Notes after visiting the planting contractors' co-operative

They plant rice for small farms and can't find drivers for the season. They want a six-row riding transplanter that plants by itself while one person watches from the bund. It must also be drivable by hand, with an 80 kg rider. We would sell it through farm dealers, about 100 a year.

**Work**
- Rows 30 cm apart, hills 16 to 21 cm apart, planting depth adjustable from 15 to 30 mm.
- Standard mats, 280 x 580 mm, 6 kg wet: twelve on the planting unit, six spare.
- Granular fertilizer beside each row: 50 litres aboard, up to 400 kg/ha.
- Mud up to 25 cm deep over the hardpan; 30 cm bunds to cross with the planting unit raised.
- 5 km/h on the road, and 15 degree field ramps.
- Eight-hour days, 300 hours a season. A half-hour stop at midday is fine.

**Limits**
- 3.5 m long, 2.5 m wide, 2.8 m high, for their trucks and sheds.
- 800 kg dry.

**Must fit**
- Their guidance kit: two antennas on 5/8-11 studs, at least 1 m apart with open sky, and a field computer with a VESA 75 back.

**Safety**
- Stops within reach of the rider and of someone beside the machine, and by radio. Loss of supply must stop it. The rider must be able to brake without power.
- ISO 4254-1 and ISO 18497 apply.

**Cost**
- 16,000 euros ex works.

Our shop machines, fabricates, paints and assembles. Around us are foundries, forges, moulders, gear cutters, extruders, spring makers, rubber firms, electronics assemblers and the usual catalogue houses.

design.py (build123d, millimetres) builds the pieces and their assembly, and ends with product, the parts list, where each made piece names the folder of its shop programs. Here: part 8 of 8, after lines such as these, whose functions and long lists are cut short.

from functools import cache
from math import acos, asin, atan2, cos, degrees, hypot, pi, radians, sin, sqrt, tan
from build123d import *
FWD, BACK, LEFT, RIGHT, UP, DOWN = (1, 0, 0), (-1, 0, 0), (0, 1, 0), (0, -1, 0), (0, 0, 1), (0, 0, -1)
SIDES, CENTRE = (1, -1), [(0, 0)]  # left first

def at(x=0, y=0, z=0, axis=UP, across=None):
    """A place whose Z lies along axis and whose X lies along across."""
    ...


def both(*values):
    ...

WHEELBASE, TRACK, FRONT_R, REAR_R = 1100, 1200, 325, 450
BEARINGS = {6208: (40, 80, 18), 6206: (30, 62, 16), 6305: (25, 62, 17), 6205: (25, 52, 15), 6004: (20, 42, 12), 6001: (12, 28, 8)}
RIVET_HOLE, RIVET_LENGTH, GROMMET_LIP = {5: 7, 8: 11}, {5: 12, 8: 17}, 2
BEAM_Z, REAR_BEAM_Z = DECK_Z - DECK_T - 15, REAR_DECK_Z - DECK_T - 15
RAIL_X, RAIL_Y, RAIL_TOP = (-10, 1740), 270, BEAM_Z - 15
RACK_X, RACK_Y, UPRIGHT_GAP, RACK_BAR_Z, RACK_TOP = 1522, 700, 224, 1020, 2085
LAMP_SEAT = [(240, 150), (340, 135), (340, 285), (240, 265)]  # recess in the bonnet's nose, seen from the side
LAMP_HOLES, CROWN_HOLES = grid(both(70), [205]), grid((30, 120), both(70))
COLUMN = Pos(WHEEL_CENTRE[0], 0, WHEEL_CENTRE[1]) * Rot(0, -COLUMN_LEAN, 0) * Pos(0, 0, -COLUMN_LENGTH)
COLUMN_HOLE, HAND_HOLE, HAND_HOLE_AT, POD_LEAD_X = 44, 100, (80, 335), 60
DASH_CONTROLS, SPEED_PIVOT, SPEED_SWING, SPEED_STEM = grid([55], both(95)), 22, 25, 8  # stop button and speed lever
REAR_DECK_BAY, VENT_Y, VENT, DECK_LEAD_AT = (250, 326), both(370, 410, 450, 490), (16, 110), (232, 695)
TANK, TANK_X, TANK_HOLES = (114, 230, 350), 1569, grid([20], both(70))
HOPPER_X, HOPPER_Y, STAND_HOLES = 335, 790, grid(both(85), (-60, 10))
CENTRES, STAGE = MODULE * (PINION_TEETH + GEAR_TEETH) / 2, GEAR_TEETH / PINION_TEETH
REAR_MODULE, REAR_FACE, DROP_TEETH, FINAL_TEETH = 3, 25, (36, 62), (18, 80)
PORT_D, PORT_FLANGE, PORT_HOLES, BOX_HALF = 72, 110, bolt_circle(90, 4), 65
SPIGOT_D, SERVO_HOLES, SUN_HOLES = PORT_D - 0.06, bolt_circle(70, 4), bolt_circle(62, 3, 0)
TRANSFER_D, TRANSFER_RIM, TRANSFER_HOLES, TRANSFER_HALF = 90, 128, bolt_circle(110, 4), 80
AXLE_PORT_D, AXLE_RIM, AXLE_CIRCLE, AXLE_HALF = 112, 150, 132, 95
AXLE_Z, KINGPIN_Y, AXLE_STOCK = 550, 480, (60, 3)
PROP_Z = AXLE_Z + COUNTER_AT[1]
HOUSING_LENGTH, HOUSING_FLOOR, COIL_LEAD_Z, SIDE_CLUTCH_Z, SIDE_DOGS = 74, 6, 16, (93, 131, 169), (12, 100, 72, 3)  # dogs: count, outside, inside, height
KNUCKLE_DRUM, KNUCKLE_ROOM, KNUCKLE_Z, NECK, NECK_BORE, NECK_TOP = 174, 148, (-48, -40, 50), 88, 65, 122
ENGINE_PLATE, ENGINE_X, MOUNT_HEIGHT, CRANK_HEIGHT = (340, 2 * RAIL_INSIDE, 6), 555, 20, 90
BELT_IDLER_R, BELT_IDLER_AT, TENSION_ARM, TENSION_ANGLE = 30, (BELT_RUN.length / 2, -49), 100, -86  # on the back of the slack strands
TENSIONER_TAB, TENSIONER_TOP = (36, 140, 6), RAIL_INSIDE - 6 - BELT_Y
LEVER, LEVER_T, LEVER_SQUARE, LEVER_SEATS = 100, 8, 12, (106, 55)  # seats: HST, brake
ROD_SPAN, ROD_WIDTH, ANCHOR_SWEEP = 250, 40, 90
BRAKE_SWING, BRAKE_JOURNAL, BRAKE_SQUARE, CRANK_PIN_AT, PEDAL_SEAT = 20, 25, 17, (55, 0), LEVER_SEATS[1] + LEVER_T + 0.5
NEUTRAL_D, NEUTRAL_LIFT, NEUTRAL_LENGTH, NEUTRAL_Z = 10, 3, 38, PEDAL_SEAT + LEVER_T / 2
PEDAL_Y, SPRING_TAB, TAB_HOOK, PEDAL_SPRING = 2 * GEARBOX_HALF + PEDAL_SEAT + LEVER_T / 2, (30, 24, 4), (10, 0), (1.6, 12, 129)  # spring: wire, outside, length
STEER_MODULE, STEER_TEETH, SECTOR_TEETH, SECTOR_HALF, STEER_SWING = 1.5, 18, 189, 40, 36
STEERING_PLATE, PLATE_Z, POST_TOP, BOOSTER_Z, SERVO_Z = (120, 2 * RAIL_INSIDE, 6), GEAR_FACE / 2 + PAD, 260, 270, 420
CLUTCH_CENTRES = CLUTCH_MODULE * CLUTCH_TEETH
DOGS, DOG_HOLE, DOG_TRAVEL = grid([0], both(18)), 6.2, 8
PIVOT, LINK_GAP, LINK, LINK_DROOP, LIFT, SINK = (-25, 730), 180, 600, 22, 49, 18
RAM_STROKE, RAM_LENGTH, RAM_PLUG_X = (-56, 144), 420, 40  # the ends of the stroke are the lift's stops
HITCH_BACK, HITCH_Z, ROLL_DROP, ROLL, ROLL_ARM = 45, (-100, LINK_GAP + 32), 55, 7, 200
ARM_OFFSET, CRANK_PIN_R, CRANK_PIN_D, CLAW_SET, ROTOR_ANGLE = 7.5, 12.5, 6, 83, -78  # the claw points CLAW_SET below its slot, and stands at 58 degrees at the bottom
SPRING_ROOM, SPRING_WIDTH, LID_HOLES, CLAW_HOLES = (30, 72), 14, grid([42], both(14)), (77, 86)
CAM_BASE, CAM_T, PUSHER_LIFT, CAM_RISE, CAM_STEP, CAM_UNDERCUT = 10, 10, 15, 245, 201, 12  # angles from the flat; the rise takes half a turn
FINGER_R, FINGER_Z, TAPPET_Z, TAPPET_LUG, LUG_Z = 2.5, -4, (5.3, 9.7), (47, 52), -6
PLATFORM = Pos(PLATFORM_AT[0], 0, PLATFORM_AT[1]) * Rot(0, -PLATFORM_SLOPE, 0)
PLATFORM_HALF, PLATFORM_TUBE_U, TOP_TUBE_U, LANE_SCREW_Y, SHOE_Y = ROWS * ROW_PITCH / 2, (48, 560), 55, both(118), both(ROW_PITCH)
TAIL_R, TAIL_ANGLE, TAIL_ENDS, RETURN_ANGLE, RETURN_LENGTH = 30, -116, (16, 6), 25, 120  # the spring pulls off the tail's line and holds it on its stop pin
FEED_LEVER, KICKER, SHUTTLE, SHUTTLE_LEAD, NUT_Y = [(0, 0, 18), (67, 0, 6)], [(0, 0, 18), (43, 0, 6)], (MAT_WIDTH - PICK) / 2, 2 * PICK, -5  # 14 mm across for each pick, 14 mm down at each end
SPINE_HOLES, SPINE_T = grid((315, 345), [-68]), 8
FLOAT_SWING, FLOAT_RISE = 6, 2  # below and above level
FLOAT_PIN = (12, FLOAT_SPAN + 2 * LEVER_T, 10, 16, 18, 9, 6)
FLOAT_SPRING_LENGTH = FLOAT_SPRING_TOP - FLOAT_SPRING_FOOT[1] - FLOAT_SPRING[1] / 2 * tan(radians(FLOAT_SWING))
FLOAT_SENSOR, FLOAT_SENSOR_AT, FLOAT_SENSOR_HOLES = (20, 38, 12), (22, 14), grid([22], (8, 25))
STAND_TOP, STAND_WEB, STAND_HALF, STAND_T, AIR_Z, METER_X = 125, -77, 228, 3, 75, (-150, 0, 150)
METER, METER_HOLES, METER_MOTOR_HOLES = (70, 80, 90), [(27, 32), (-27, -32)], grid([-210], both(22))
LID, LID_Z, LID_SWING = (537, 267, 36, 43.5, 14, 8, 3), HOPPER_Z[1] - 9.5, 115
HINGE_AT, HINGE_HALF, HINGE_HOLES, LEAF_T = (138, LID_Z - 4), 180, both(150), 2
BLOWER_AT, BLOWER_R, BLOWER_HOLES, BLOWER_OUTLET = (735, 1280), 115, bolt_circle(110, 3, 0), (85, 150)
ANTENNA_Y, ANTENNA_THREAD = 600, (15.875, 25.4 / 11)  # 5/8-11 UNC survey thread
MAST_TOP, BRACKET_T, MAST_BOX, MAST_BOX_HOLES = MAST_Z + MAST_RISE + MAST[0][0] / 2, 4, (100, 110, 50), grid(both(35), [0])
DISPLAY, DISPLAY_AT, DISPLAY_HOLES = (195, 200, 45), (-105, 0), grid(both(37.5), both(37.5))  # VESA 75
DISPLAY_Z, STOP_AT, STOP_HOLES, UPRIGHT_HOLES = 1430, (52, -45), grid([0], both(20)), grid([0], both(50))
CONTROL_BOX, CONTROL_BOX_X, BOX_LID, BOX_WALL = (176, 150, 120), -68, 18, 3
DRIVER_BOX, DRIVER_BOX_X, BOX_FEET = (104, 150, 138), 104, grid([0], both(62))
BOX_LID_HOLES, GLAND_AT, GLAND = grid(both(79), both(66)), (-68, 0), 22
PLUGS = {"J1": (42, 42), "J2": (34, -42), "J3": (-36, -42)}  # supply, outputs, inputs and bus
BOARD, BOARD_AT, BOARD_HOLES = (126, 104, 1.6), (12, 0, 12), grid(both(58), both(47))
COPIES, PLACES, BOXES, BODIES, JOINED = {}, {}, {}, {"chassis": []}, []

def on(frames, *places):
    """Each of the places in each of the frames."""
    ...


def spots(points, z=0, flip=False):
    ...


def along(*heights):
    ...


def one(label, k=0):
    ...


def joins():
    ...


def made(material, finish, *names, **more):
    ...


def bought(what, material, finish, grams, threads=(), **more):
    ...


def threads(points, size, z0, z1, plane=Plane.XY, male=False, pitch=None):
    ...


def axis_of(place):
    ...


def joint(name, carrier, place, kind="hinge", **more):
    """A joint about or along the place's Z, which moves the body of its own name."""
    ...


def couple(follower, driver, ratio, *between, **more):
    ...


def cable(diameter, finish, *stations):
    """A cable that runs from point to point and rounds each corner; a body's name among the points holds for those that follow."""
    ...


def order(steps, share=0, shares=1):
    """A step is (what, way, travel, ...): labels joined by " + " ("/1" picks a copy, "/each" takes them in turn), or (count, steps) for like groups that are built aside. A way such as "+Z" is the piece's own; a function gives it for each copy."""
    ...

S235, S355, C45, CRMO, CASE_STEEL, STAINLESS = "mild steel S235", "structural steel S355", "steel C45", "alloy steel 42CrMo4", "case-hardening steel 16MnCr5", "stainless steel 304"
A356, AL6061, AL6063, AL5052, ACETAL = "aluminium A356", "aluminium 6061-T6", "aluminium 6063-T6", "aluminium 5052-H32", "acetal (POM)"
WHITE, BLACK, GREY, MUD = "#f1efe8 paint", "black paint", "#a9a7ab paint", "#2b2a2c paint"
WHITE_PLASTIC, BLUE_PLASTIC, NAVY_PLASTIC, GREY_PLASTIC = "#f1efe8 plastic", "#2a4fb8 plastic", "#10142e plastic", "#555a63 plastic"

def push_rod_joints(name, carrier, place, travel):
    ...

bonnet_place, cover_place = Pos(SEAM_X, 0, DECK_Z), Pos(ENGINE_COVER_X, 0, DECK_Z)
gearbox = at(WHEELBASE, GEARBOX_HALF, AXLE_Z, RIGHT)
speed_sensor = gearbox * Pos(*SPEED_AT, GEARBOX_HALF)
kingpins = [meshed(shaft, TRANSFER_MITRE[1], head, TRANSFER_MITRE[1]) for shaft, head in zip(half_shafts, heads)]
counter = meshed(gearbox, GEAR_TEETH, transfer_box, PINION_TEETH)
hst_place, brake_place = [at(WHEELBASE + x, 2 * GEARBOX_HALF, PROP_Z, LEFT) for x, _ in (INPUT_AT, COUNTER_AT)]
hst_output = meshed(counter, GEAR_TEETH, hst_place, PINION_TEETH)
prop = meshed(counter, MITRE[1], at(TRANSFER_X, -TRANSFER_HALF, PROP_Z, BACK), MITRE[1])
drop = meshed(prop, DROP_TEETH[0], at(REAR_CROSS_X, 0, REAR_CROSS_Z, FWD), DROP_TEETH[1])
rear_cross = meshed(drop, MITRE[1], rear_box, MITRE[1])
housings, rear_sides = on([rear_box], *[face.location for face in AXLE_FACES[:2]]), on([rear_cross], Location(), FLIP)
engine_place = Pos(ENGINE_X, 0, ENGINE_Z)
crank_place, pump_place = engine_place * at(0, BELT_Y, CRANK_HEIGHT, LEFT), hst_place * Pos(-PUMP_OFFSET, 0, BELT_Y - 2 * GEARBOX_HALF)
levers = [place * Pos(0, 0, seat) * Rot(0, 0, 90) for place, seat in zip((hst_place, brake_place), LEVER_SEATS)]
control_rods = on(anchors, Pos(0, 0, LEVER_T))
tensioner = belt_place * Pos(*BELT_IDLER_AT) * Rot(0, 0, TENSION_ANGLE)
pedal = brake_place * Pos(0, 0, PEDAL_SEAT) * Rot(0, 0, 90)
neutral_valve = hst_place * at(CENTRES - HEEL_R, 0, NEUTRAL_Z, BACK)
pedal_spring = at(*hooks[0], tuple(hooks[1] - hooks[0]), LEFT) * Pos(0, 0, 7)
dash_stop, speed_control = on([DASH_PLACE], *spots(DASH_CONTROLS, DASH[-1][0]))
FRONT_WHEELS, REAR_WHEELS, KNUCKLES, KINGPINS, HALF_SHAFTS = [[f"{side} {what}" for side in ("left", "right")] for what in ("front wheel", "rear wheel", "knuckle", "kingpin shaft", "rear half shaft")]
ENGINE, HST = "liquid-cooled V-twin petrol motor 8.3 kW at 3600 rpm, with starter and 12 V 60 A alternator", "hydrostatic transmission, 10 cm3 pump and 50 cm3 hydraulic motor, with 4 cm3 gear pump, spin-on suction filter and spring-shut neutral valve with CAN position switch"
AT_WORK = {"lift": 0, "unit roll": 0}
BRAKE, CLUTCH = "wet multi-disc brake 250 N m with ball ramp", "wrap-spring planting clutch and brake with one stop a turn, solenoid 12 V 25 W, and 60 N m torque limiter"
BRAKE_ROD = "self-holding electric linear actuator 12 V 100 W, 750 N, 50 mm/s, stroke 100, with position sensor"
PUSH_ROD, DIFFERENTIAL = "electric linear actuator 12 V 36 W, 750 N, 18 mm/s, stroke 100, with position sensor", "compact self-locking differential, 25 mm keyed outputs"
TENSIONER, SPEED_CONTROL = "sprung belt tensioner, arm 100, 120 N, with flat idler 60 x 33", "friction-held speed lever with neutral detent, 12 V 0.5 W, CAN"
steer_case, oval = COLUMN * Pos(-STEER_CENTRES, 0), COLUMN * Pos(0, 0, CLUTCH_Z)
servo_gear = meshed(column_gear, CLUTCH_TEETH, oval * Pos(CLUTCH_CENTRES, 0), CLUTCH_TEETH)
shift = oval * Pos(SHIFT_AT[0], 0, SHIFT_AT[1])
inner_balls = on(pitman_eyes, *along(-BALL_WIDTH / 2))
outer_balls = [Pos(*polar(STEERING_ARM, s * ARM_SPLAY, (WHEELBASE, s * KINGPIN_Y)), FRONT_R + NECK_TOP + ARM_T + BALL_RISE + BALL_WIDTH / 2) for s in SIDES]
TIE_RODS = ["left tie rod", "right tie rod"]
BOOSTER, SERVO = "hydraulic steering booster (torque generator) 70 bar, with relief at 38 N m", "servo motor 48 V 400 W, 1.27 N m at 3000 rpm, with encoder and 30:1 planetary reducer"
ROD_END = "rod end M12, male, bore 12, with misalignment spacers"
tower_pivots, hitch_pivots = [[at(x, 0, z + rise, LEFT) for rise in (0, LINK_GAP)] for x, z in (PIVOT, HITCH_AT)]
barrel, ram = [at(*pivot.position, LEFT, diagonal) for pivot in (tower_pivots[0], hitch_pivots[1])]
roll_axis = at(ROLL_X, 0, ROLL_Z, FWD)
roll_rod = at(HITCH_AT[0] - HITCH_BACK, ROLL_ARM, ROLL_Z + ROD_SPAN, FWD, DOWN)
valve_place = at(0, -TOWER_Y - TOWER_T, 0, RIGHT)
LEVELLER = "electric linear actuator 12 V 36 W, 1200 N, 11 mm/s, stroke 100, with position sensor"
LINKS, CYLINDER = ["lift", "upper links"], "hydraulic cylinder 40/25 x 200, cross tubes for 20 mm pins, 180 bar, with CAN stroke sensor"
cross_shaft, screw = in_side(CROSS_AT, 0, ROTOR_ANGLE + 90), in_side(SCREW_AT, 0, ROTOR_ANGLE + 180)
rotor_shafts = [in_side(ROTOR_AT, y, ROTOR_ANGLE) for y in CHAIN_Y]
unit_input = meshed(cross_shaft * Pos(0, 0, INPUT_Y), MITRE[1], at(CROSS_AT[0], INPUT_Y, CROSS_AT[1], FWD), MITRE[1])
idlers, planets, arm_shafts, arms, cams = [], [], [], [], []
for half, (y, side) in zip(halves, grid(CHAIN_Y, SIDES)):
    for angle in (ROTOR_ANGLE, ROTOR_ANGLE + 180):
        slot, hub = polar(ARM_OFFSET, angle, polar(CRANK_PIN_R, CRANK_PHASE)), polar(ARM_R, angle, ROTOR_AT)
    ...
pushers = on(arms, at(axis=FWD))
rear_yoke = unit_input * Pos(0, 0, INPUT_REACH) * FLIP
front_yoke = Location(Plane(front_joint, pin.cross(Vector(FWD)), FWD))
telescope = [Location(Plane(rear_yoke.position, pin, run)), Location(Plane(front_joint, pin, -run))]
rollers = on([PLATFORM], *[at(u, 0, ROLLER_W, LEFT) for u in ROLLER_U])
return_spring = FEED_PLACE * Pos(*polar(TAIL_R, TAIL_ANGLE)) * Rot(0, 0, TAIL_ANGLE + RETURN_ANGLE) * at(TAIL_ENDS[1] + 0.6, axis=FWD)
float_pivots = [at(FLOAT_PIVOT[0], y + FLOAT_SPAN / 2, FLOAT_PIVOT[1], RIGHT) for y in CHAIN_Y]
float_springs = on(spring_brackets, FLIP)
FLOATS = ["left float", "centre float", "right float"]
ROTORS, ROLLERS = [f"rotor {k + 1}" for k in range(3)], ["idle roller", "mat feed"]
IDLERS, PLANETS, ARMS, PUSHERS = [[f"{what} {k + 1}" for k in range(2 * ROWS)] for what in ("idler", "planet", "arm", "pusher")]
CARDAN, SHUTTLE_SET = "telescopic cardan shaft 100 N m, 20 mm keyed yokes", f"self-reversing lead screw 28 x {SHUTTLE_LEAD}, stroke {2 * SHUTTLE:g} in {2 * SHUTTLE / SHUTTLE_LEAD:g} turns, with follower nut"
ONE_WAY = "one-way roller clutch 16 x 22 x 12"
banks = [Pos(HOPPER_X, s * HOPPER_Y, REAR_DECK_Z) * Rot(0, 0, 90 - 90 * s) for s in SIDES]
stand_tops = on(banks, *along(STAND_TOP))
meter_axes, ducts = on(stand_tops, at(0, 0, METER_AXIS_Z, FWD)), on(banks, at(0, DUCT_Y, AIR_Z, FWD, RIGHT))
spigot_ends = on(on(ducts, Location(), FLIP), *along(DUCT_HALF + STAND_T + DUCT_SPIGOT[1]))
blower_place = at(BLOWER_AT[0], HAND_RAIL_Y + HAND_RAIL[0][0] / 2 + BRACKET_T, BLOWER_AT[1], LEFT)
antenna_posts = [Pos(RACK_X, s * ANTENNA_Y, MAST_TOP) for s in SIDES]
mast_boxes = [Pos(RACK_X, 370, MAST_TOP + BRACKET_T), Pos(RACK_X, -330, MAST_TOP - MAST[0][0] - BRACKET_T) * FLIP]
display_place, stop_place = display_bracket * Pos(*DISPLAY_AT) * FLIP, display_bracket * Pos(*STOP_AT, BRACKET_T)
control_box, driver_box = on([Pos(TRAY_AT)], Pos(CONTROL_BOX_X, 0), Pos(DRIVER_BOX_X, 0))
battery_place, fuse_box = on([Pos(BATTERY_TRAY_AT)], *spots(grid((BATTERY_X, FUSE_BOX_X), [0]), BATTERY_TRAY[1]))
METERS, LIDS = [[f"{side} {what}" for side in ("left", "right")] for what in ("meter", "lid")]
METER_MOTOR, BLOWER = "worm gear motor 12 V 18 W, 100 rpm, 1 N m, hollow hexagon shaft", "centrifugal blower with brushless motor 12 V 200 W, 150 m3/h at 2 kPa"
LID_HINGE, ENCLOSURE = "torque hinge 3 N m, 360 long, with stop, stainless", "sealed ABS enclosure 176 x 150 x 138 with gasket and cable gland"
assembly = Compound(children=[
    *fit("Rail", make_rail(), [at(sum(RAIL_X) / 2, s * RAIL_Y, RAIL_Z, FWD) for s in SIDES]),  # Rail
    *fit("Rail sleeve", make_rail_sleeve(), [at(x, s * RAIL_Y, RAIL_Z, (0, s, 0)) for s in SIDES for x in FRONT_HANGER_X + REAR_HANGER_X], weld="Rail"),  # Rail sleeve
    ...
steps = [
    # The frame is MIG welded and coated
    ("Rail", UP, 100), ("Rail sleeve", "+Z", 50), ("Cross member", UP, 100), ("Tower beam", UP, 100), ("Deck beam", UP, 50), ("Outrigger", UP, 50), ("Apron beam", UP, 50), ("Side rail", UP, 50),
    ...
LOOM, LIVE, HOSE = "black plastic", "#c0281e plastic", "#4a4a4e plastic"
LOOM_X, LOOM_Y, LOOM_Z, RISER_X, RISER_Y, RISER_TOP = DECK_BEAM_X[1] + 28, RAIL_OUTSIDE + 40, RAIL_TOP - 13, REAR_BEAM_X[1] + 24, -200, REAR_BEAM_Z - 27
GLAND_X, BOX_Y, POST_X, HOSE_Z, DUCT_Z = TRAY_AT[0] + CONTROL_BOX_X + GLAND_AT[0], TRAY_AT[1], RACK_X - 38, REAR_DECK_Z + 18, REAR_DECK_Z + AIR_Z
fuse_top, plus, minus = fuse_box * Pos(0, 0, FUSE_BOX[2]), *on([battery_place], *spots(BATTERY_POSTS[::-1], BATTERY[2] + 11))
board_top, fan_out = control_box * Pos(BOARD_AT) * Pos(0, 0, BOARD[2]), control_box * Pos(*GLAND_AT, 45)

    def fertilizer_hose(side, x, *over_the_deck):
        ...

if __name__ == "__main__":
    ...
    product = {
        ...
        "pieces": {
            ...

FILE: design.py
            "Brake cam": bought(BRAKE, "steel", "steel", 160, threads(CENTRE, 10, PEDAL_SEAT + LEVER_T - 0.5, PEDAL_SEAT + LEVER_T + 13, male=True)),
            "Planting clutch": bought(CLUTCH, "steel", "dark grey paint", 2000), "Clutch input": bought(CLUTCH, "steel", "steel", 300),
            "Actuator case": bought(PUSH_ROD, "aluminium", "aluminium", 800), "Actuator rod": bought(PUSH_ROD, "stainless steel", "chrome", 280),
            "Brake actuator case": bought(BRAKE_ROD, "aluminium", "aluminium", 900), "Brake actuator rod": bought(BRAKE_ROD, "stainless steel", "chrome", 280),
            "Shoulder screw": bought("shoulder screw ISO 7379 10 x 40, M8", "steel", "blackened steel", 39, threads(CENTRE, 8, 0, -13, male=True)),
            "Engine": bought(ENGINE, "aluminium", "dark grey paint", 42700), "Crankshaft": bought(ENGINE, "steel", "steel", 330),
            "Radiator": bought(ENGINE, "aluminium", BLACK, 4500),
            "Muffler": bought(ENGINE, "stainless steel", "stainless steel", 2000), "Fuel separator": bought(ENGINE, "PA6", "clear", 100),
            "Engine mount": bought("rubber buffer 40 x 20 with two steel studs M8 x 18", "rubber", "black rubber", 70, threads(CENTRE, 8, 0, -18, male=True) + threads(CENTRE, 8, MOUNT_HEIGHT, MOUNT_HEIGHT + 18, male=True)),
            "Pulley": bought("V-belt pulley SPA 104, two grooves, bore 25 with keyway", "cast iron", "blackened steel", 1500),
            "V-belt": bought("raw-edge cogged wedge belt XPA 907", "rubber", "black rubber", 100),
            "Tensioner": bought(TENSIONER, "aluminium", "aluminium", 450, threads([(TENSION_ARM, 0)], 10, TENSIONER_TOP, TENSIONER_TOP - 28)), "Belt idler": bought(TENSIONER, "PA6", "black plastic", 180),
            **made(A356, MUD, "Steering case top", "Steering case bottom", "Oval case", "Oval cover"),
            **made(S235, MUD, "Steering plate", "Steering post", "Post flange", "Column tube"),
            **made(S355, "zinc steel", "Ball spacer", "Steering arm", "Tie rod"), **made(S235, "zinc steel", "Shift fork", "Shift lever"),
            **made(CRMO, "steel", "Steering pinion", "Sector", "Sector shaft"), **made(CRMO, "zinc steel", "Pitman arm"),
            **made(C45, "steel", "Shaft coupling", "Lower column", "Upper column", "Servo gear", "Column gear", "Dog sleeve"), **made("spring steel", "steel", "Dog spring"),
            "Spring seat": bought("small washer 21 x 34 x 3", "steel", "zinc steel", 13),
            **made(ACETAL, "black plastic", "Column bush"),
            "Sector seal": bought("rotary shaft seal 30 x 62 x 7, type AS, nbr", "rubber", "black rubber", 34),
            "Angle sensor": bought("contactless angle sensor 5 V 0.1 W, plug-in", "PA6", "black plastic", 90),
            "Rod end": bought(ROD_END, "steel", "zinc steel", 75, threads(CENTRE, 12, 18, 54, Plane.YZ, True)), "Rod end ball": bought(ROD_END, "steel", "steel", 30),
            "Booster": bought(BOOSTER, "cast iron", "dark grey paint", 4500, threads(PORT_HOLES, 8, BOOSTER_Z, BOOSTER_Z + 18) + threads(SERVO_HOLES, 5, SERVO_Z, SERVO_Z - 12)),
            "Booster rotor": bought(BOOSTER, "steel", "steel", 640),
            "Servo": bought(SERVO, "aluminium", BLACK, 2600, threads(SERVO_HOLES, 5, 0, -12)), "Servo output": bought(SERVO, "steel", "steel", 75),
            "Friction bush": bought("rubber sleeve bush 10 x 14 x 8, nbr", "rubber", "black rubber", 1),
            "Column boot": bought("steering column boot, EPDM", "rubber", "#2a4fb8 rubber", 150),
            "Monitor pod": bought("instrument pod 12 V 3 W with key switch", "ABS", "#2c2e33 plastic", 600),
            "Steering wheel": bought("steering wheel 375 mm, moulded on a steel hub with a 1:10 cone and keyway", "PP", "black plastic", 1400),
            **made(S235, MUD, "Tower plate", "Lift link", "Link boss", "Link brace", "Hitch", "Roll boss", "Roll web", "Roll ear", "Roll tab"),
            **made(S355, MUD, "Roll pin"), **made(CRMO, "zinc steel", "Tower pin", "Hitch pin"),
            "Link bush": bought("wrapped bronze bush 20 x 23 x 30", "bronze", "bronze", 25), "Roll bush": bought("wrapped bronze bush 30 x 34 x 30", "bronze", "bronze", 50),
            "Lift cylinder": bought(CYLINDER, "steel", BLACK, 3400), "Lift ram": bought(CYLINDER, "steel, hard chromed", "chrome", 2200),
            "Levelling case": bought(LEVELLER, "aluminium", "aluminium", 800), "Levelling rod": bought(LEVELLER, "stainless steel", "chrome", 280),
            "Lift valve": bought("proportional solenoid lift valve 12 V 30 W with 4.7 L/min bypass flow control, load check and 100 bar relief", "steel", "dark grey paint", 1700),
            **made(A356, MUD, "Chain case", "Centre chain case", "Feed case", "Feed cover"), **made(A356, GREY, "Rotary case"),
            **made(AL6061, GREY, "Rotary cover"), **made(AL6061, "#24409a paint", "Planting arm"),
            **made(S235, MUD, "Left cross tube", "Right cross tube", "Unit hanger", "Cheek", "Unit beam", "Depth tube", "Opener", "Spring bracket", "Rail pad"),
            **made(S235, MUD, "Depth plate", "Float boss", "Float ear", "Rail stay"), **made(S355, MUD, "Rail guard", "Float strap"), **made(S235, "zinc steel", "Spring peg"),
            **made("hardened shaft steel", "steel", "Cross shaft", "Roller stub"),
            **made(CRMO, "steel", "Rotor shaft", "Sun gear", "Idler gear", "Planet gear", "Gear stud", "Arm shaft", "Cam sleeve"),
            **made("wear steel 450 HB", "steel", "Cam"), **made(CRMO, "steel", "Tappet"), **made(C45, "zinc steel", "Kicker", "Feed lever"),
            **made(STAINLESS, "stainless steel", "Guide bar", "Pusher rod", "Pusher foot"), **made(CRMO, "zinc steel", "Arm lid"), **made("stainless steel 420", "stainless steel", "Claw"),
            **made("spring steel", "steel", "Pusher spring", "Return spring", "Pedal spring", "Float spring"),
            **made(AL6063, "aluminium", "Guide rail", "Long roller", "Short roller"), **made(AL6061, "aluminium", "Roller hub"),
            **made(AL6063, WHITE, "Platform tube"), **made(AL5052, WHITE, "Side board", "Spine", "Feed bracket"), **made(S235, WHITE, "Retainer", "Retainer sleeve", "Mat rod"),
            **made(ACETAL, "black plastic", "Shoe", "Guide block", "Roller plug", "Roller stay"),
            **made("ASA", "#efe9d6 plastic", "Lane"), **made("ASA", BLUE_PLASTIC, "Extension"), **made("HDPE", "#3a3634 plastic", "Float"),
            "Clutch output": bought(CLUTCH, "steel", "steel", 210),
            "Cardan yoke": bought(CARDAN, "steel", BLACK, 350), "Cardan cross": bought(CARDAN, "steel", "steel", 130),
            "Cardan bar": bought(CARDAN, "steel", "steel", 1400), "Cardan tube": bought(CARDAN, "steel", BLACK, 1500),
            "Sprocket": bought("sprocket 06B, 16 teeth, bore 25 with keyway", "steel", "steel", 220),
            "Planting chain": bought("roller chain 06B-1, simplex, 78 pitches", "steel", "steel", 305),
            "Feed chain": bought("roller chain 06B-1, simplex, 86 pitches, for the feed case", "steel", "steel", 335),
            "Rotary seal": bought("rotary shaft seal G 50 x 58 x 4, nbr", "rubber", "black rubber", 4),
            "Shuttle screw": bought(SHUTTLE_SET, "steel", "steel", 2700), "Shuttle nut": bought(SHUTTLE_SET, "bronze", "bronze", 300, threads(SPINE_HOLES, 6, 0, 15)),
            "Screw bearing": bought("two-bolt flange plain bearing, bore 20", "bronze", "bronze", 190),
            "Feed clutch": bought(ONE_WAY, "steel", "steel", 11), "Feed clutch rollers": bought(ONE_WAY, "steel", "steel", 5),
            "Feed belt": bought("endless cleated rubber belt 76 x 4, 616 long, stretched to 626", "rubber", "black rubber", 260),
            "Pusher seal": bought("rod wiper seal 8 x 14 x 4, nbr", "rubber", "black rubber", 0.6), "Arm felt": bought("greased felt ring 20 x 30 x 1.4", "felt", "grey felt", 0.2),
            "Crank pin": bought("hardened dowel pin ISO 8734 6 x 14", "steel", "steel", 3), "Pusher buffer": bought("rubber buffer ring 8.4 x 13 x 5, nbr, 90 Shore A", "rubber", "black rubber", 0.5),
            "Sealed rivet nut": bought("blind rivet nut M5, closed end, flush head with seal", "stainless steel", "stainless steel", 3, threads(CENTRE, 5, 0, -RIVET_LENGTH[5])),
            "Float sensor": bought("inductive distance sensor 1 to 8 mm, 12 V 0.5 W, CAN, IP68", "zinc", "black paint", 40, threads(FLOAT_SENSOR_HOLES, 4, 0, FLOAT_SENSOR[2])),
            "Float pin": bought("shoulder screw ISO 7379 12 x 70, M10", "steel", "blackened steel", 87, threads(CENTRE, FLOAT_PIN[2], 0, -FLOAT_PIN[3], male=True)),
            "Seedling mat": bought("rice seedling mats 280 wide", "foam", "#5c9a12 plastic", 8000, prop=True),
            "Full load": bought("two rice seedling mats 280 x 580", "foam", "#5c9a12 plastic", 12000, prop=True),
            "Long panel screw": {"bought": "TAPPING 4.8x19"},
            **made(S235, WHITE, "Stand", "Stand end", "Duct", "Duct spigot", "Saddle", "Blower bracket", "Antenna post", "Mast pad", "Box tray", "Display upright", "Upright boss"),
            **made(S235, MUD, "Battery tray", "Battery bar", "Display bracket"), **made(AL5052, GREY, "Meter guard"), **made(AL5052, WHITE, "Duct skirt"),
            **made(ACETAL, "#d8d5cc plastic", "Venturi", "Meter body", "Cell roller"), **made(STAINLESS, "stainless steel", "Drop tube", "Meter shaft"),
            **made("HDPE", NAVY_PLASTIC, "Hopper"), **made("ASA", "#8f9ab8 plastic", "Hopper lid"), **made("FR4", "green", "Controller board"),
            "Duct cap": bought("rubber end cap 40", "rubber", "black rubber", 14),
            "Meter motor": bought(METER_MOTOR, "aluminium", BLACK, 850, threads(METER_MOTOR_HOLES, 5, 0, 15)), "Meter motor hub": bought(METER_MOTOR, "steel", "steel", 65),
            "Fixed leaf": bought(LID_HINGE, "stainless steel", "stainless steel", 210), "Moving leaf": bought(LID_HINGE, "stainless steel", "stainless steel", 150),
            "Blower": bought(BLOWER, "PP", WHITE_PLASTIC, 2600, threads(BLOWER_HOLES, 6, 0, 14)), "Impeller": bought(BLOWER, "PA6", "black plastic", 170),
            "Spare mat": bought("rice seedling mat 280 x 580", "foam", "#3f7010 plastic", 6000, prop=True),
            "Antenna": bought("GNSS survey antenna, 5/8-11 thread, TNC", "ASA", "#23263a plastic", 380, threads(CENTRE, ANTENNA_THREAD[0], 0, 20, pitch=ANTENNA_THREAD[1])),
            "Receiver": bought("dual-antenna RTK receiver with radio and radio stop, 12 V 5 W, CAN", "aluminium", BLACK, 750, threads(MAST_BOX_HOLES, 5, 0, 14)),
            "Attitude sensor": bought("attitude sensor 12 V 1 W, CAN", "aluminium", BLACK, 420, threads(MAST_BOX_HOLES, 5, 0, 14)),
            "Display": bought("field computer with 8 inch screen, 12 V 20 W, CAN", "ABS", "black plastic", 1700, threads(DISPLAY_HOLES, 4, 0, 14)),
            "Stop button": bought("boxed emergency stop button, 2 NC, 12 V 5 A", "ABS", "#d8281e plastic", 170, threads(STOP_HOLES, 4, 0, 14)),
            "Speed control": bought(SPEED_CONTROL, "PA6", "black plastic", 200, threads(STOP_HOLES, 4, 0, 14)), "Speed lever": bought(SPEED_CONTROL, "PA6", "#e8401c plastic", 60),
            "Meter brush": bought("nylon lath brush 30 x 14, bristles 15 long", "PA6", "black plastic", 6),
            "Control box": bought(ENCLOSURE, "ABS", WHITE_PLASTIC, 400, threads(BOX_FEET, 5, 0, 14) + threads(BOX_LID_HOLES, 4, CONTROL_BOX[2], CONTROL_BOX[2] - 14)
                                  + threads([(x + BOARD_AT[0], y) for x, y in BOARD_HOLES], 3, BOARD_AT[2], BOX_WALL)),
            "Control box lid": bought("lid for the " + ENCLOSURE, "ABS", WHITE_PLASTIC, 140),
            "Servo driver": bought("sealed servo driver 48 V 400 W with 12 V step-up converter, CAN", "aluminium", WHITE, 2300, threads(BOX_FEET, 5, 0, 14)),
            "Battery": bought("lead-acid starter battery 12 V 45 Ah", "PP", "black plastic", 12000),
            "Battery bolt": bought("battery hold-down bolt M8 x 225", "steel", "zinc steel", 90, threads(CENTRE, 8, -225, -190, male=True)),
            "Fuse box": bought("sealed fuse and relay box 12 V 100 A with safety contactor and two CAN relays", "PA6", "black plastic", 700, threads(MAST_BOX_HOLES, 5, 0, 14)),
            **{f"Bolt {size}": {"bought": f"ISO4017 {size}"} for size in ["M8x16", "M10x30", "M10x60"]},
            **{f"Screw {size}": {"bought": f"ISO4762 {size}"} for size in ["M3x8", "M4x10", "M4x16", "M5x12", "M5x25", "M5x35", "M6x12", "M6x20", "M6x25", "M8x20", "M8x25", "M8x30", "M8x60", "M8x100", "M12x65"]},
            **{f"Washer {size}": {"bought": f"ISO7089 {size}"} for size in ["M12", "M16", "M20"]},
            **{f"Dowel {size}": {"bought": f"ISO2338 {size}"} for size in ["3x6", "5x16", "6x16", "10x30"]},
            **{f"Lock nut {size}": {"bought": f"ISO7040 {size}"} for size in ["M6", "M8", "M10", "M12", "M16", "M20"]},
            **{f"Thin nut {size}": {"bought": f"ISO4035 {size}"} for size in ["M12"]},
            **{f"Set screw {size}": {"bought": f"ISO4026 {size}"} for size in ["M4x5", "M5x16"]},
            **{f"Button screw {size}": {"bought": f"ISO7380 {size}"} for size in ["M5x16"]},
            **{f"Bearing {number} {ring}": {"bought": f"BEARING {number}"} for ring in ("inner", "outer") for number in (6001, 6004, 6205)},
            **{f"Bearing {number} {ring}": bought("deep groove ball bearing {}-2RS, {} x {} x {}".format(number, *BEARINGS[number]), "steel", "steel", grams)
               for number, rings in ((6208, (150, 220)), (6206, (80, 120)), (6305, (90, 140))) for ring, grams in zip(("inner", "outer"), rings)},
        },
        "bodies": BODIES,
        # The halves of a split case, and each arm with its lid, are bolted up on mandrels in their bores, reamed together for the dowels, and stay a pair
        "tolerances": {"together": [["Gearbox right", "Gearbox left"], ["Feed case", "Feed cover"], ["Chain case", "Centre chain case"], ["Chain case", "Chain case"], ["Drop case", "Drop cover"],
                                    ["Final case inner", "Final case outer"], ["Steering case top", "Steering case bottom"], ["Oval case", "Oval cover"], ["Planting arm", "Arm lid"]]},
        # Screws in tapped holes have thread locker, and the cases' joints liquid gasket; bearings are of the sealed kind.
        "joins": joins(),
        "order": order(steps),
        "joints": [
            joint("engine", "chassis", crank_place), joint("HST input", "chassis", pump_place), joint("travel", "chassis", hst_output, after=AT_WORK),
            joint("counter shaft", "chassis", counter), joint("front axle", "chassis", gearbox), joint("prop shaft", "chassis", prop),
            joint("drop shaft", "chassis", drop), joint("rear axle", "chassis", rear_cross),
            *[joint(name, "chassis", place) for name, place in zip(KINGPINS + HALF_SHAFTS, kingpins + 2 * [rear_cross])], joint("belt idler", "chassis", tensioner),
            *[joint(name, "chassis", Pos(WHEELBASE, s * KINGPIN_Y, FRONT_R + NECK_TOP)) for name, s in zip(KNUCKLES, SIDES)],
            *[joint(name, knuckle, at(WHEELBASE, s * TRACK / 2, FRONT_R, LEFT)) for name, knuckle, s in zip(FRONT_WHEELS, KNUCKLES, SIDES)],
            *[joint(name, "chassis", at(0, s * TRACK / 2, REAR_R, LEFT)) for name, s in zip(REAR_WHEELS, SIDES)],
            joint("HST lever", "chassis", levers[0], range=[-23, 23]), *push_rod_joints("HST", "chassis", control_rods[0], [-45, 55]),
            joint("brake lever", "chassis", levers[1], range=[0, BRAKE_SWING]), *push_rod_joints("brake", "chassis", control_rods[1], [-45, 55]),
            joint("brake pedal", "chassis", pedal, range=[0, BRAKE_SWING]), joint("neutral valve", "chassis", neutral_valve, "slide", range=[0, NEUTRAL_LIFT]),
            joint("speed lever", "chassis", speed_control * at(0, 0, SPEED_PIVOT, RIGHT), range=[-SPEED_SWING, SPEED_SWING], holds_by=[one("Speed control"), one("Speed lever")]),
            joint("steering", "chassis", steer_case, range=[-STEER_SWING, STEER_SWING]), joint("column", "chassis", oval), joint("loose gear", "chassis", oval), joint("servo", "chassis", servo_gear),
            *[joint(name, "steering", ball, "ball", range={"tilt": [-8, 8], "lean": [-8, 8], "turn": [-50, 50]}) for name, ball in zip(TIE_RODS, inner_balls)],
            joint("shift lever", "chassis", shift * at(axis=LEFT), range=[0, 10], holds_by=[one("Friction bush"), one("Shift lever")]),
            joint("dog clutch", "column", oval, "slide", range=[0, DOG_TRAVEL]),
            joint("lift", "chassis", tower_pivots[0], range=[-SINK, LIFT], after={"unit roll": 0}), joint("upper links", "chassis", tower_pivots[1]), joint("hitch", "lift", hitch_pivots[0]),
            joint("cylinder", "chassis", barrel), joint("ram", "cylinder", barrel * at(400, 0, 0, FWD), "slide", range=list(RAM_STROKE)),
            joint("unit roll", "hitch", roll_axis, range=[-ROLL, ROLL], after={"lift": 0}), *push_rod_joints("level", "hitch", roll_rod, [-45, 55]),

            joint("planting", "unit roll", cross_shaft), joint("unit input", "unit roll", unit_input), joint("shuttle screw", "unit roll", screw),
            joint("front cross", "prop shaft", front_yoke * at(axis=FWD)),
            joint("cardan tube", "front cross", telescope[1] * at(axis=FWD)), joint("cardan bar", "cardan tube", telescope[1], "slide", range=[-100, 100]),
            joint("rear cross", "cardan bar", telescope[0] * at(axis=FWD)),
            *[joint(name, "unit roll", place) for name, place in zip(ROTORS, rotor_shafts)],
            *[joint(name, ROTORS[k // 4], at(*place.position, LEFT)) for names, places in ((IDLERS, idlers), (PLANETS, planets), (ARMS, arms)) for k, (name, place) in enumerate(zip(names, places))],
            *[joint(name, arm, place, "slide", range=[0, PUSHER_LIFT]) for name, arm, place in zip(PUSHERS, ARMS, pushers)],
            joint("shuttle", "unit roll", screw, "slide", range=[-SHUTTLE, SHUTTLE]),
            joint("idle roller", "shuttle", rollers[0]), joint("mat feed", "shuttle", rollers[1], range=[-37, 0]),
            *[joint(name, "unit roll", pivot, range=[-FLOAT_SWING - FLOAT_RISE, 0], holds_by="load") for name, pivot in zip(FLOATS, float_pivots)],
            *[joint(name, "chassis", place) for name, place in zip(METERS + ["blower"], meter_axes + [blower_place])],
            *[joint(name, "chassis", bank * at(0, *HINGE_AT, BACK), range=[0, LID_SWING], holds_by=leaves) for name, bank, *leaves in zip(LIDS, banks, COPIES["Fixed leaf"], COPIES["Moving leaf"])],
        ],
        "stops": [
            {"joint": "dog clutch", "at": 0, "between": [one("Dog sleeve"), one("Column gear")]},
            {"joint": "dog clutch", "at": DOG_TRAVEL, "between": [one("Dog sleeve"), one("Spring seat")]},
            *[{"joint": name, "at": angle, "between": [one("Float strap", k), other]} for k, name in enumerate(FLOATS) for angle, other in ((-FLOAT_SWING - FLOAT_RISE, one("Depth tube")), (0, one("Float ear", 2 * k)))],
            {"joint": "mat feed", "at": 0, "between": [one("Feed lever"), one("Dowel 6x16: feed")]},
            *[{"joint": name, "at": PUSHER_LIFT, "between": pair} for name, *pair in zip(PUSHERS, COPIES["Tappet"], COPIES["Pusher buffer"])],
            *[{"joint": "speed lever", "at": angle, "between": [one("Speed lever"), one("Speed control")]} for angle in both(SPEED_SWING)],
            *[{"joint": LIDS[k], "at": angle, "between": [one(moving, k), one(fixed, k)]} for k in range(2) for angle, moving, fixed in ((0, "Hopper lid", "Hopper"), (LID_SWING, "Moving leaf", "Fixed leaf"))],
        ],
        "loops": [
            *[{"between": [f"{name} rod", f"{name} lever"], **axis_of(place * Pos(ROD_SPAN, 0))} for name, place in zip(("HST", "brake"), control_rods)],
            *[{"between": [rod, knuckle], "type": "ball", **axis_of(ball)} for rod, knuckle, ball in zip(TIE_RODS, KNUCKLES, outer_balls)],
            {"between": ["upper links", "hitch"], **axis_of(hitch_pivots[1])}, {"between": ["ram", "hitch"], **axis_of(hitch_pivots[1])},
            {"between": ["level rod", "unit roll"], **axis_of(roll_rod * Pos(ROD_SPAN, 0))},
            *[{"between": ["rear cross", "unit input"], **axis_of(rear_yoke * at(x, axis=FWD))} for x in both(24)],
            *[{"between": [arm, planet], "type": "slot", **axis_of(gear * Pos(-CRANK_PIN_R, 0, 8)), "along": Plane(place).x_dir} for planet, arm, gear, place in zip(PLANETS, ARMS, planets, arm_shafts)],
        ],
        "couples": [
            {"follows": "HST input", "drive": "engine", "between": COPIES["Pulley"][::-1], "belt": one("V-belt")},
            {"follows": "belt idler", "drive": "engine", "between": [one("Belt idler"), one("Pulley")], "belt": one("V-belt"), "crossed": True},
            couple("counter shaft", "travel", -1 / STAGE, one("Gear: counter"), one("Pinion: HST")),
            couple("front axle", "counter shaft", 1 / STAGE, one("Ring gear"), one("Pinion: counter")),
            couple("prop shaft", "counter shaft", -1, one("Transfer mitre: prop"), one("Transfer mitre: counter")),
            couple("drop shaft", "prop shaft", DROP_TEETH[0] / DROP_TEETH[1], one("Drop gear"), one("Drop pinion")),
            couple("rear axle", "drop shaft", -1, one("Axle mitre: rear"), one("Axle mitre: drop")),
            # The side clutches are engaged, as on a straight run; past 20 degrees of steering the controller frees the inner wheel
            *[couple(HALF_SHAFTS[k], "rear axle", 1, one("Side clutch hub", k), one("Side clutch driver", k)) for k in range(2)],
            *[couple(REAR_WHEELS[k], HALF_SHAFTS[k], -FINAL_TEETH[0] / FINAL_TEETH[1], one("Final gear", k), one("Final pinion", k)) for k in range(2)],
            *[couple(KINGPINS[k], "front axle", -s, one("Transfer mitre: kingpin", k), one("Transfer mitre: half shaft", k)) for k, s in enumerate(SIDES)],
            *[couple(FRONT_WHEELS[k], KINGPINS[k], s / 2, one("Bevel wheel", k), one("Bevel pinion", k)) for k, s in enumerate(SIDES)],
            couple("column", "steering", -SECTOR_TEETH / STEER_TEETH, one("Steering pinion"), one("Sector")),
            couple("loose gear", "column", 1, one("Column gear"), one("Dowel 6x16: dog")),  # the dogs are engaged
            couple("servo", "loose gear", -1, one("Servo gear"), one("Column gear")),
            couple("planting", "unit input", -1, one("Mitre gear: cross"), one("Mitre gear: input")),
            *[{"follows": name, "drive": "planting", "between": [driven, driver], "belt": chain} for name, driven, driver, chain in
              zip(ROTORS + ["shuttle screw"], COPIES["Sprocket: rotor"] + COPIES["Sprocket: screw"], COPIES["Sprocket: cross"], COPIES["Planting chain"] + COPIES["Feed chain"])],
            *[couple(name, ROTORS[k // 4], 1, one("Idler gear", k), one("Sun gear", k // 2)) for k, name in enumerate(IDLERS)],
            *[couple(name, IDLERS[k], -1, one("Planet gear", k), one("Idler gear", k)) for k, name in enumerate(PLANETS)],
            couple("shuttle", "shuttle screw", SHUTTLE_LEAD / 360, one("Shuttle nut"), one("Shuttle screw"), unit=True),  # one stroke of the screw, which turns the nut back at each end
            {"follows": "idle roller", "drive": "mat feed", "between": COPIES["Long roller"], "belt": one("Feed belt")},
        ],
        "followers": [
            {"joint": "dog clutch", "between": [one("Dog sleeve"), one("Shift fork")], "toward": -1},
            *[{"joint": name, "between": [tappet, cam], "toward": 1} for name, tappet, cam in zip(PUSHERS, COPIES["Tappet"], COPIES["Cam"])],
            {"joint": "mat feed", "between": [one("Feed lever"), *COPIES["Kicker"]], "toward": 1},
            {"joint": "brake pedal", "between": [one("Brake pedal"), one("Dowel 10x30: crank")], "toward": -1},
            {"joint": "neutral valve", "between": [one("Neutral plunger"), one("Brake pedal")], "toward": -1},
        ],
        "springs": [
            {"copy": one("Dog spring"), "from": ["dog clutch", PLACES[one("Dog spring")].position], "to": ["column", PLACES[one("Spring seat")].position]},
            {"copy": one("Return spring"), "from": ["mat feed", return_spring.position], "to": ["shuttle", (return_spring * Pos(0, 0, RETURN_LENGTH)).position]},
            {"copy": one("Pedal spring"), "from": ["brake pedal", pedal_spring.position], "to": ["chassis", (pedal_spring * Pos(0, 0, PEDAL_SPRING[2])).position]},
            *[{"copy": spring, "from": [name, (place * Pos(0, 0, FLOAT_SPRING_LENGTH)).position], "to": ["unit roll", place.position]} for spring, name, place in zip(COPIES["Float spring"], FLOATS, float_springs)],
            *[{"copy": spring, "from": [name, (place * Pos(0, 0, TAPPET_LUG[0])).position], "to": [arm, (place * Pos(0, 0, SPRING_ROOM[0] + 0.5)).position]}
              for spring, name, arm, place in zip(COPIES["Pusher spring"], PUSHERS, ARMS, pushers)],
        ],
        "drives": [
            {"joint": "engine", "by": [one("Engine"), one("Crankshaft")], "rated": 22, "peak": 26, "speed": 21600},
            {"joint": "travel", "by": [one("HST"), one("HST output")], "rated": 80, "peak": 105, "speed": 4330, "brake": True},  # 21.2 : 1 to the rear wheels, 1.6 m/s
            {"joint": "HST lever", "by": [one("Actuator case"), one("Actuator rod")], "rated": 75, "peak": 90, "speed": 10.3},
            {"joint": "brake lever", "by": [one("Brake actuator case"), one("Brake actuator rod")], "rated": 75, "peak": 90, "speed": 28.6, "brake": True},  # full on in 0.7 s; it stays on to park
            {"joint": "steering", "by": [one("Servo"), one("Servo output")], "rated": 360, "peak": 400, "speed": 57},
            {"joint": "lift", "by": [one("Lift cylinder"), one("Lift ram")], "rated": 1700, "peak": 1720, "speed": 20, "brake": True},  # 100 bar on its shortest lever, 137 mm
            {"joint": "unit roll", "by": [one("Levelling case"), one("Levelling rod")], "rated": 240, "peak": 290, "speed": 3.1, "brake": True},  # a full platform at the end of its stroke asks 185 N m
            *[{"joint": METERS[k], "by": [one("Meter motor", k), one("Meter motor hub", k)], "rated": 1, "peak": 2.5, "speed": 600} for k in range(2)],
            {"joint": "blower", "by": [one("Blower"), one("Impeller")], "rated": 0.22, "peak": 0.4, "speed": 42000},  # 14 m/s in each hose
        ],
        # Rails: 12 V from the 45 Ah battery and 60 A alternator, through the fuse box (100 A); 48 V, 9 A from the servo driver's converter; 5 V, 0.1 A and 3.3 V, 0.05 A on the controller board.
        # The two stop buttons and the receiver's radio stop lie in series with the coil of the safety contactor. It cuts the ignition, the servo driver and the side clutches, as does any loss of supply: the engine
        # stops, and the HST holds all four wheels. The board stays live: it runs the brake on and the HST to neutral, stops each rod by its sensor, and lets the engine start only in neutral.
        # Without current the planting clutch opens at its one stop, which parks the claws clear of mud and mat.
        # The brake pedal takes the drive off by itself, through the neutral valve. That valve's switch (CAN and 12 V, branch of the main loom) ends the guided run and sends the HST lever to neutral.
        # Main loom, fuse box to board: J1 supply (25 A), J2 outputs, J3 sensors and CAN. The rear loom goes on from the fuse box.
        #   steering servo and encoder: servo driver (40 A fuse, CAN), servo cable       HST and levelling rods 3 A, brake rod 8 A: relays K1 to K6 and three position inputs, rear loom
        #   planting clutch 2.1 A, lift valve 2 x 2.5 A, meter motors 2 x 1.5 A: switches Q1 to Q5, rear loom       blower 17 A: relay in the fuse box, switched by Q6, rear loom
        #   engine stop relay: Q7       steering angle, speed, stop loop: inputs, branches of the main loom       receiver, attitude and float sensors, display: CAN and 12 V, mast and display cables, rear loom
        #   headlamp 3 A, key switch and pod: fuse box, branches of the main loom       speed lever, lift stroke sensor: CAN and 12 V, pod cable, rear loom
        #   side clutches 2 x 3.3 A: CAN relays in the fuse box, rear loom
        # The HST's gear pump draws oil from the gearbox through its flange, and sends it through the booster and the lift valve, and back.
        "cables": [
            cable(10, LIVE, plus * Pos(-8.5, 0), plus * Pos(-95, 0), fuse_top * Pos(30, -42)),  # battery to fuse box
            cable(8, LOOM, minus * Pos(-8.5, 0), minus * Pos(-40, 0), minus * Pos(-90, 20), minus * Pos(-315, 20), fuse_top * Pos(0, -22)),  # return
            cable(10, LIVE, fuse_top * Pos(-30, -20), (365, -379, BEAM_Z), (480, -230, BEAM_Z), (480, -140, BEAM_Z)),  # starter and alternator
            cable(10, LOOM, minus * Pos(8.5, 0), minus * Pos(55, 0), (765, -365, BEAM_Z), (765, -215, BEAM_Z), (620, -215, BEAM_Z), (620, -140, BEAM_Z)),  # earth
            cable(20, LOOM, fuse_top * Pos(15, 29), (410, -LOOM_Y, LOOM_Z), (950, -LOOM_Y, LOOM_Z), (LOOM_X + 30, -460, LOOM_Z - 22), (LOOM_X, -310, BEAM_Z), (LOOM_X, LOOM_Y + 40, BEAM_Z),
                  (POST_X, LOOM_Y + 40, 632), (POST_X, RACK_Y - 12, 632), (POST_X, RACK_Y - 12, 770), (GLAND_X, BOX_Y, 830), fan_out),  # main loom
            *[cable(8, LOOM, fan_out, fan_out * Pos(0, 0, 45), board_top * Pos(*plug, 76), board_top * Pos(*plug, 10)) for plug in PLUGS.values()],
            cable(12, LOOM, (GLAND_X, BOX_Y, 890), (1716, BOX_Y, 890), driver_box * Pos(-8, 0)),  # servo driver
            cable(10, LOOM, driver_box * Pos(8, 0), (1732, BOX_Y, 830), (POST_X + 4, RACK_Y + 40, 760), (POST_X + 4, RACK_Y + 15, 606), (POST_X + 4, 215, 606), (1385, 215, 610), (1385, 200, 738),
                  (1460, 60, 745), COLUMN * Pos(CLUTCH_CENTRES, 66, 275), COLUMN * Pos(CLUTCH_CENTRES, 30, 275)),  # servo
            cable(8, LOOM, (GLAND_X, BOX_Y, 880), (1430, BOX_Y, 880), (1395, 668, 960), (1395, 668, 1060), (1395, 678, 1140), (1395, 674, 2125), (1502, 690, 2150), (1502, 690, 2320), (1498, 540, 2375),
                  mast_boxes[0] * Pos(-22, 110, 22), mast_boxes[0] * Pos(-22, 55, 22)),  # mast
            cable(5, LOOM, antenna_posts[0] * Pos(-34, 0, 34), antenna_posts[0] * Pos(-75, 0, 34), (1465, 640, 2290), (1440, 520, 2290), mast_boxes[0] * Pos(-90, 25, 22), mast_boxes[0] * Pos(-50, 25, 22)),
            cable(5, LOOM, antenna_posts[1] * Pos(-34, 0, 34), antenna_posts[1] * Pos(-70, 0, 34), (1495, -730, 2380), (1500, -725, 2190), (1500, -675, 2190), (1500, -660, 2385), (1503, 250, 2395),
                  mast_boxes[0] * Pos(-90, -25, 22), mast_boxes[0] * Pos(-50, -25, 22)),  # the two antennas
            cable(5, LOOM, mast_boxes[0] * Pos(20, -55, 22), mast_boxes[0] * Pos(20, -100, 22), (1540, 200, 2390), (1540, -170, 2385), mast_boxes[1] * Pos(20, -90, 25), mast_boxes[1] * Pos(20, -35, 25)),  # attitude sensor
            cable(8, LOOM, (LOOM_X, -RAIL_Y, BEAM_Z), (1330, -LOOM_Y, BEAM_Z), (POST_X, -480, 625), (POST_X, -640, 655), (1560, -665, 700), (1575, -680, 900), (1550, -668, 985), (1430, -668, 1060), (1425, -672, 1230), (1370, -660, 1270),
                  (1370, -660, DISPLAY_Z - DISPLAY[1] / 2)),  # display
            cable(5, LOOM, (1426, -671, 1190), (1462, -706, 1260), stop_place * Pos(0, -30, 20)),  # stop button
            cable(3.5, LOOM, (LOOM_X, -70, BEAM_Z), (1400, -95, BEAM_Z), (1470, -95, 800), (1505, -135, 820), (1629, -135, 840), (1629, 0, 860), (1629, 0, 965), bonnet_place * Pos(LAMP_SEAT[0][0], 0, LAMP_HOLES[0][1])),  # headlamp
            cable(6, LOOM, (LOOM_X, -40, BEAM_Z), (1380, -50, BEAM_Z), COLUMN * Pos(20, -80, 200), COLUMN * Pos(90, -85, 400), COLUMN * Pos(90, -85, 530), COLUMN * Pos(POD_LEAD_X, 0, 550), COLUMN * Pos(POD_LEAD_X, 0, 738)),  # pod
            cable(5, LOOM, steer_case * Pos(0, 0, 55), steer_case * Pos(0, 0, 100), (LOOM_X, 50, BEAM_Z)),  # steering angle
            cable(5, LOOM, speed_sensor * Pos(0, 17.5, 9), speed_sensor * Pos(0, 75, 9), (887, -200, 722), (887, -240, BEAM_Z), (887, -300, BEAM_Z), (887, -LOOM_Y, LOOM_Z)),  # speed
            cable(5, LOOM, hst_place * Pos(30, -55, 10), hst_place * Pos(30, PROP_Z - BEAM_Z, 10), (905, -300, BEAM_Z), (905, -LOOM_Y, LOOM_Z)),  # neutral valve's switch
            cable(6, LOOM, (580, -LOOM_Y, LOOM_Z), (570, -305, BEAM_Z), (570, -140, BEAM_Z)),  # ignition
            cable(14, LOOM, fuse_box * Pos(-50, 25, 30), (280, -334, 504), (280, RISER_Y, 520), (RISER_X, RISER_Y, 640), (RISER_X, RISER_Y, RISER_TOP - 25), (RISER_X, 560, RISER_TOP - 25),
                  (DECK_LEAD_AT[0], 625, RISER_TOP - 25), (*DECK_LEAD_AT, RISER_TOP - 25), (*DECK_LEAD_AT, 1010)),  # rear loom
            cable(6, LOOM, (*DECK_LEAD_AT, 1010), (*DECK_LEAD_AT, 1080), (190, 645, 1151), stand_tops[0] * Pos(-210, -145, 66), stand_tops[0] * Pos(-210, -110, 66)),
            cable(6, LOOM, (RISER_X, RISER_Y, 810), (RISER_X, -330, RISER_TOP), *[(DECK_LEAD_AT[0], -DECK_LEAD_AT[1], z) for z in (RISER_TOP, 1070)], (450, -700, 1075),
                  stand_tops[1] * Pos(-210, -150, 66), stand_tops[1] * Pos(-210, -110, 66)),  # the two meter motors
            cable(8, LOOM, (*DECK_LEAD_AT, 1010), (*DECK_LEAD_AT, 1070), (650, 705, 1070), blower_place * Pos(-85, 0, 47), blower_place * Pos(-42, 0, 47)),  # blower
            cable(6, LOOM, valve_place * Pos(145, 825, 23), valve_place * Pos(190, 825, 23), (RISER_X, RISER_Y, 790)),  # lift valve
            *[cable(5, LOOM, *on([housing], *spots([(AXLE_PORT_D / 2, 0.3), (AXLE_RIM / 2, 0), (91, 0)], COIL_LEAD_Z)), *way) for housing, way in zip(housings, (
                [(RISER_X + 8, 150, 560), (RISER_X, 100, 735), (RISER_X, RISER_Y, 735)], [(RISER_X + 8, -170, 520), (RISER_X, RISER_Y, 640)]))],  # the two side clutches
            cable(5, LOOM, "cylinder", barrel * Pos(RAM_PLUG_X, 38), barrel * Pos(RAM_PLUG_X, 75), "chassis", (60, 0, 830), (RISER_X, 0, RISER_TOP - 25)),  # lift stroke sensor
            *[cable(5, LOOM, place, place * Pos(0, 0, -45), COLUMN * Pos(POD_LEAD_X, 0, 600)) for place in (dash_stop, speed_control)],  # rider's stop button and speed lever
            cable(6, LOOM, (175, -TRANSFER_HALF, PROP_Z + 37), (175, -TRANSFER_HALF, 740), (RISER_X, RISER_Y, 750)),  # planting clutch
            *[cable(6, LOOM, (RISER_X, RISER_Y, z - 30), (310, -150, z), (325, -20, z), (365, y, 625), (470, y + 30, 620), f"{name} case", rod * Pos(-70, 38, 20), rod * Pos(15, 38, 20))
              for name, rod, y, z in zip(("HST", "brake"), control_rods, (50, 30), (690, 683))],
            cable(6, LOOM, (RISER_X, 140, RISER_TOP - 25), (PIVOT[0], 140, RISER_TOP), "hitch", (-530, 140, 720), (-560, 200, 760), "level case", roll_rod * Pos(-50, 38, 20), roll_rod * Pos(15, 38, 20)),  # levelling rod
            cable(5, LOOM, (RISER_X, 152, RISER_TOP - 25), (PIVOT[0], 152, RISER_TOP), "hitch", (-520, 152, 700), (-545, 152, 560), "unit roll", (-590, 140, 375), float_pivots[1] * Pos(FLOAT_SENSOR_AT[0], 66, 6), float_pivots[1] * Pos(FLOAT_SENSOR_AT[0], 33, 6)),  # float sensor
            cable(8, "black rubber", (TANK_X - TANK[0] / 2, -65, 785), (1470, -65, 785), (1400, -80, 710), (770, -80, 710), engine_place * Pos(210, -70, 90), engine_place * Pos(170, -70, 90)),  # fuel
            cable(13, "black rubber", (783, 97, PROP_Z + 35), (783, 97, 700), (880, 145, 700), (1260, 145, 700), (1390, 98, 705), COLUMN * Pos(-15, 98, 368), COLUMN * Pos(-15, 56, 368)),  # pump to booster
            cable(13, "black rubber", COLUMN * Pos(15, 56, 368), COLUMN * Pos(15, 98, 368), (1425, 85, 700), (1360, 120, 682), (1260, 165, 700), (860, 165, 700), (745, 150, 700), (745, -220, 685), (270, -225, 685), (190, -225, 735),
                  valve_place * Pos(70, 736, 34), valve_place * Pos(70, 777.5, 34)),  # booster to lift valve
            cable(13, "black rubber", valve_place * Pos(60, 825, 46), valve_place * Pos(60, 825, 130), (270, -238, 712), (765, -238, 712), (783, -20, 680), (783, 10, PROP_Z), (783, 75, PROP_Z)),  # return
            cable(11, "black rubber", valve_place * Pos(35, 820, 30), valve_place * Pos(-5, 820, 30), (-5, -20, 820), "cylinder", barrel * Pos(55, 90), barrel * Pos(55, 25)),  # lift valve to cylinder
            cable(40, HOSE, blower_place * Pos(BLOWER_OUTLET[0], 110, BLOWER_OUTLET[1]), blower_place * Pos(BLOWER_OUTLET[0], BLOWER_AT[1] - DUCT_Z, BLOWER_OUTLET[1]), spigot_ends[0] * Pos(0, 0, 70), spigot_ends[0]),
            cable(40, HOSE, spigot_ends[1], *on(spigot_ends[1:3], *along(140)), spigot_ends[2]),  # air to the left duct, and on to the right one
            *[fertilizer_hose(s, x, (HOPPER_X + x, y, DUCT_Z), *way) for s in SIDES for x, y, way in zip(METER_X, (570, 440, 370), (
                [(20, 570, HOSE_Z), (-90, 590, HOSE_Z), (-240, 780, 930)], [(100, 420, HOSE_Z), (-190, 420, HOSE_Z)], [(230, 360, HOSE_Z), (120, 180, HOSE_Z), (-190, 180, HOSE_Z)]))],
        ],
        "rolls": {"along": FWD, "wheels": [list(pair) for pair in zip(FRONT_WHEELS + REAR_WHEELS, COPIES["Front tyre"] + COPIES["Rear tyre"])], "driven_by": REAR_WHEELS[0]},
        "tools": [{"on": one("Platform tube", 1), "at": (PLATFORM * Pos(PLATFORM_TUBE_U[1], 0)).position, "payload_kg": 72}],  # twelve wet mats
        "carries": [{"on": COPIES["Seat"], "newtons": 800}, {"on": COPIES["Side mat"][:1], "newtons": 800}, {"on": COPIES["Hopper"], "newtons": 600}, {"on": COPIES["Shelf"], "newtons": 360}],
        "spec": {"grams": 690000, "size": [3150, 2200, 2480], "volts": 12, "mates": [[one("Display bracket"), "VESA 75"]]},
        "show": [{"move": {"travel": 1700 * STAGE, "engine": 5400, "blower": 7200, **dict.fromkeys(FLOATS, -FLOAT_SWING), **dict.fromkeys(METERS, 540), **AT_WORK}, "seconds": 4, "steady": True},
                 {"move": {"lift": LIFT, "unit roll": 4, **dict.fromkeys(FLOATS, 0), "HST lever": 20, "brake lever": BRAKE_SWING}, "seconds": 2.5},
                 {"move": {"steering": -STEER_SWING, "lift": LIFT, "unit roll": 0}, "seconds": 1}],
    }
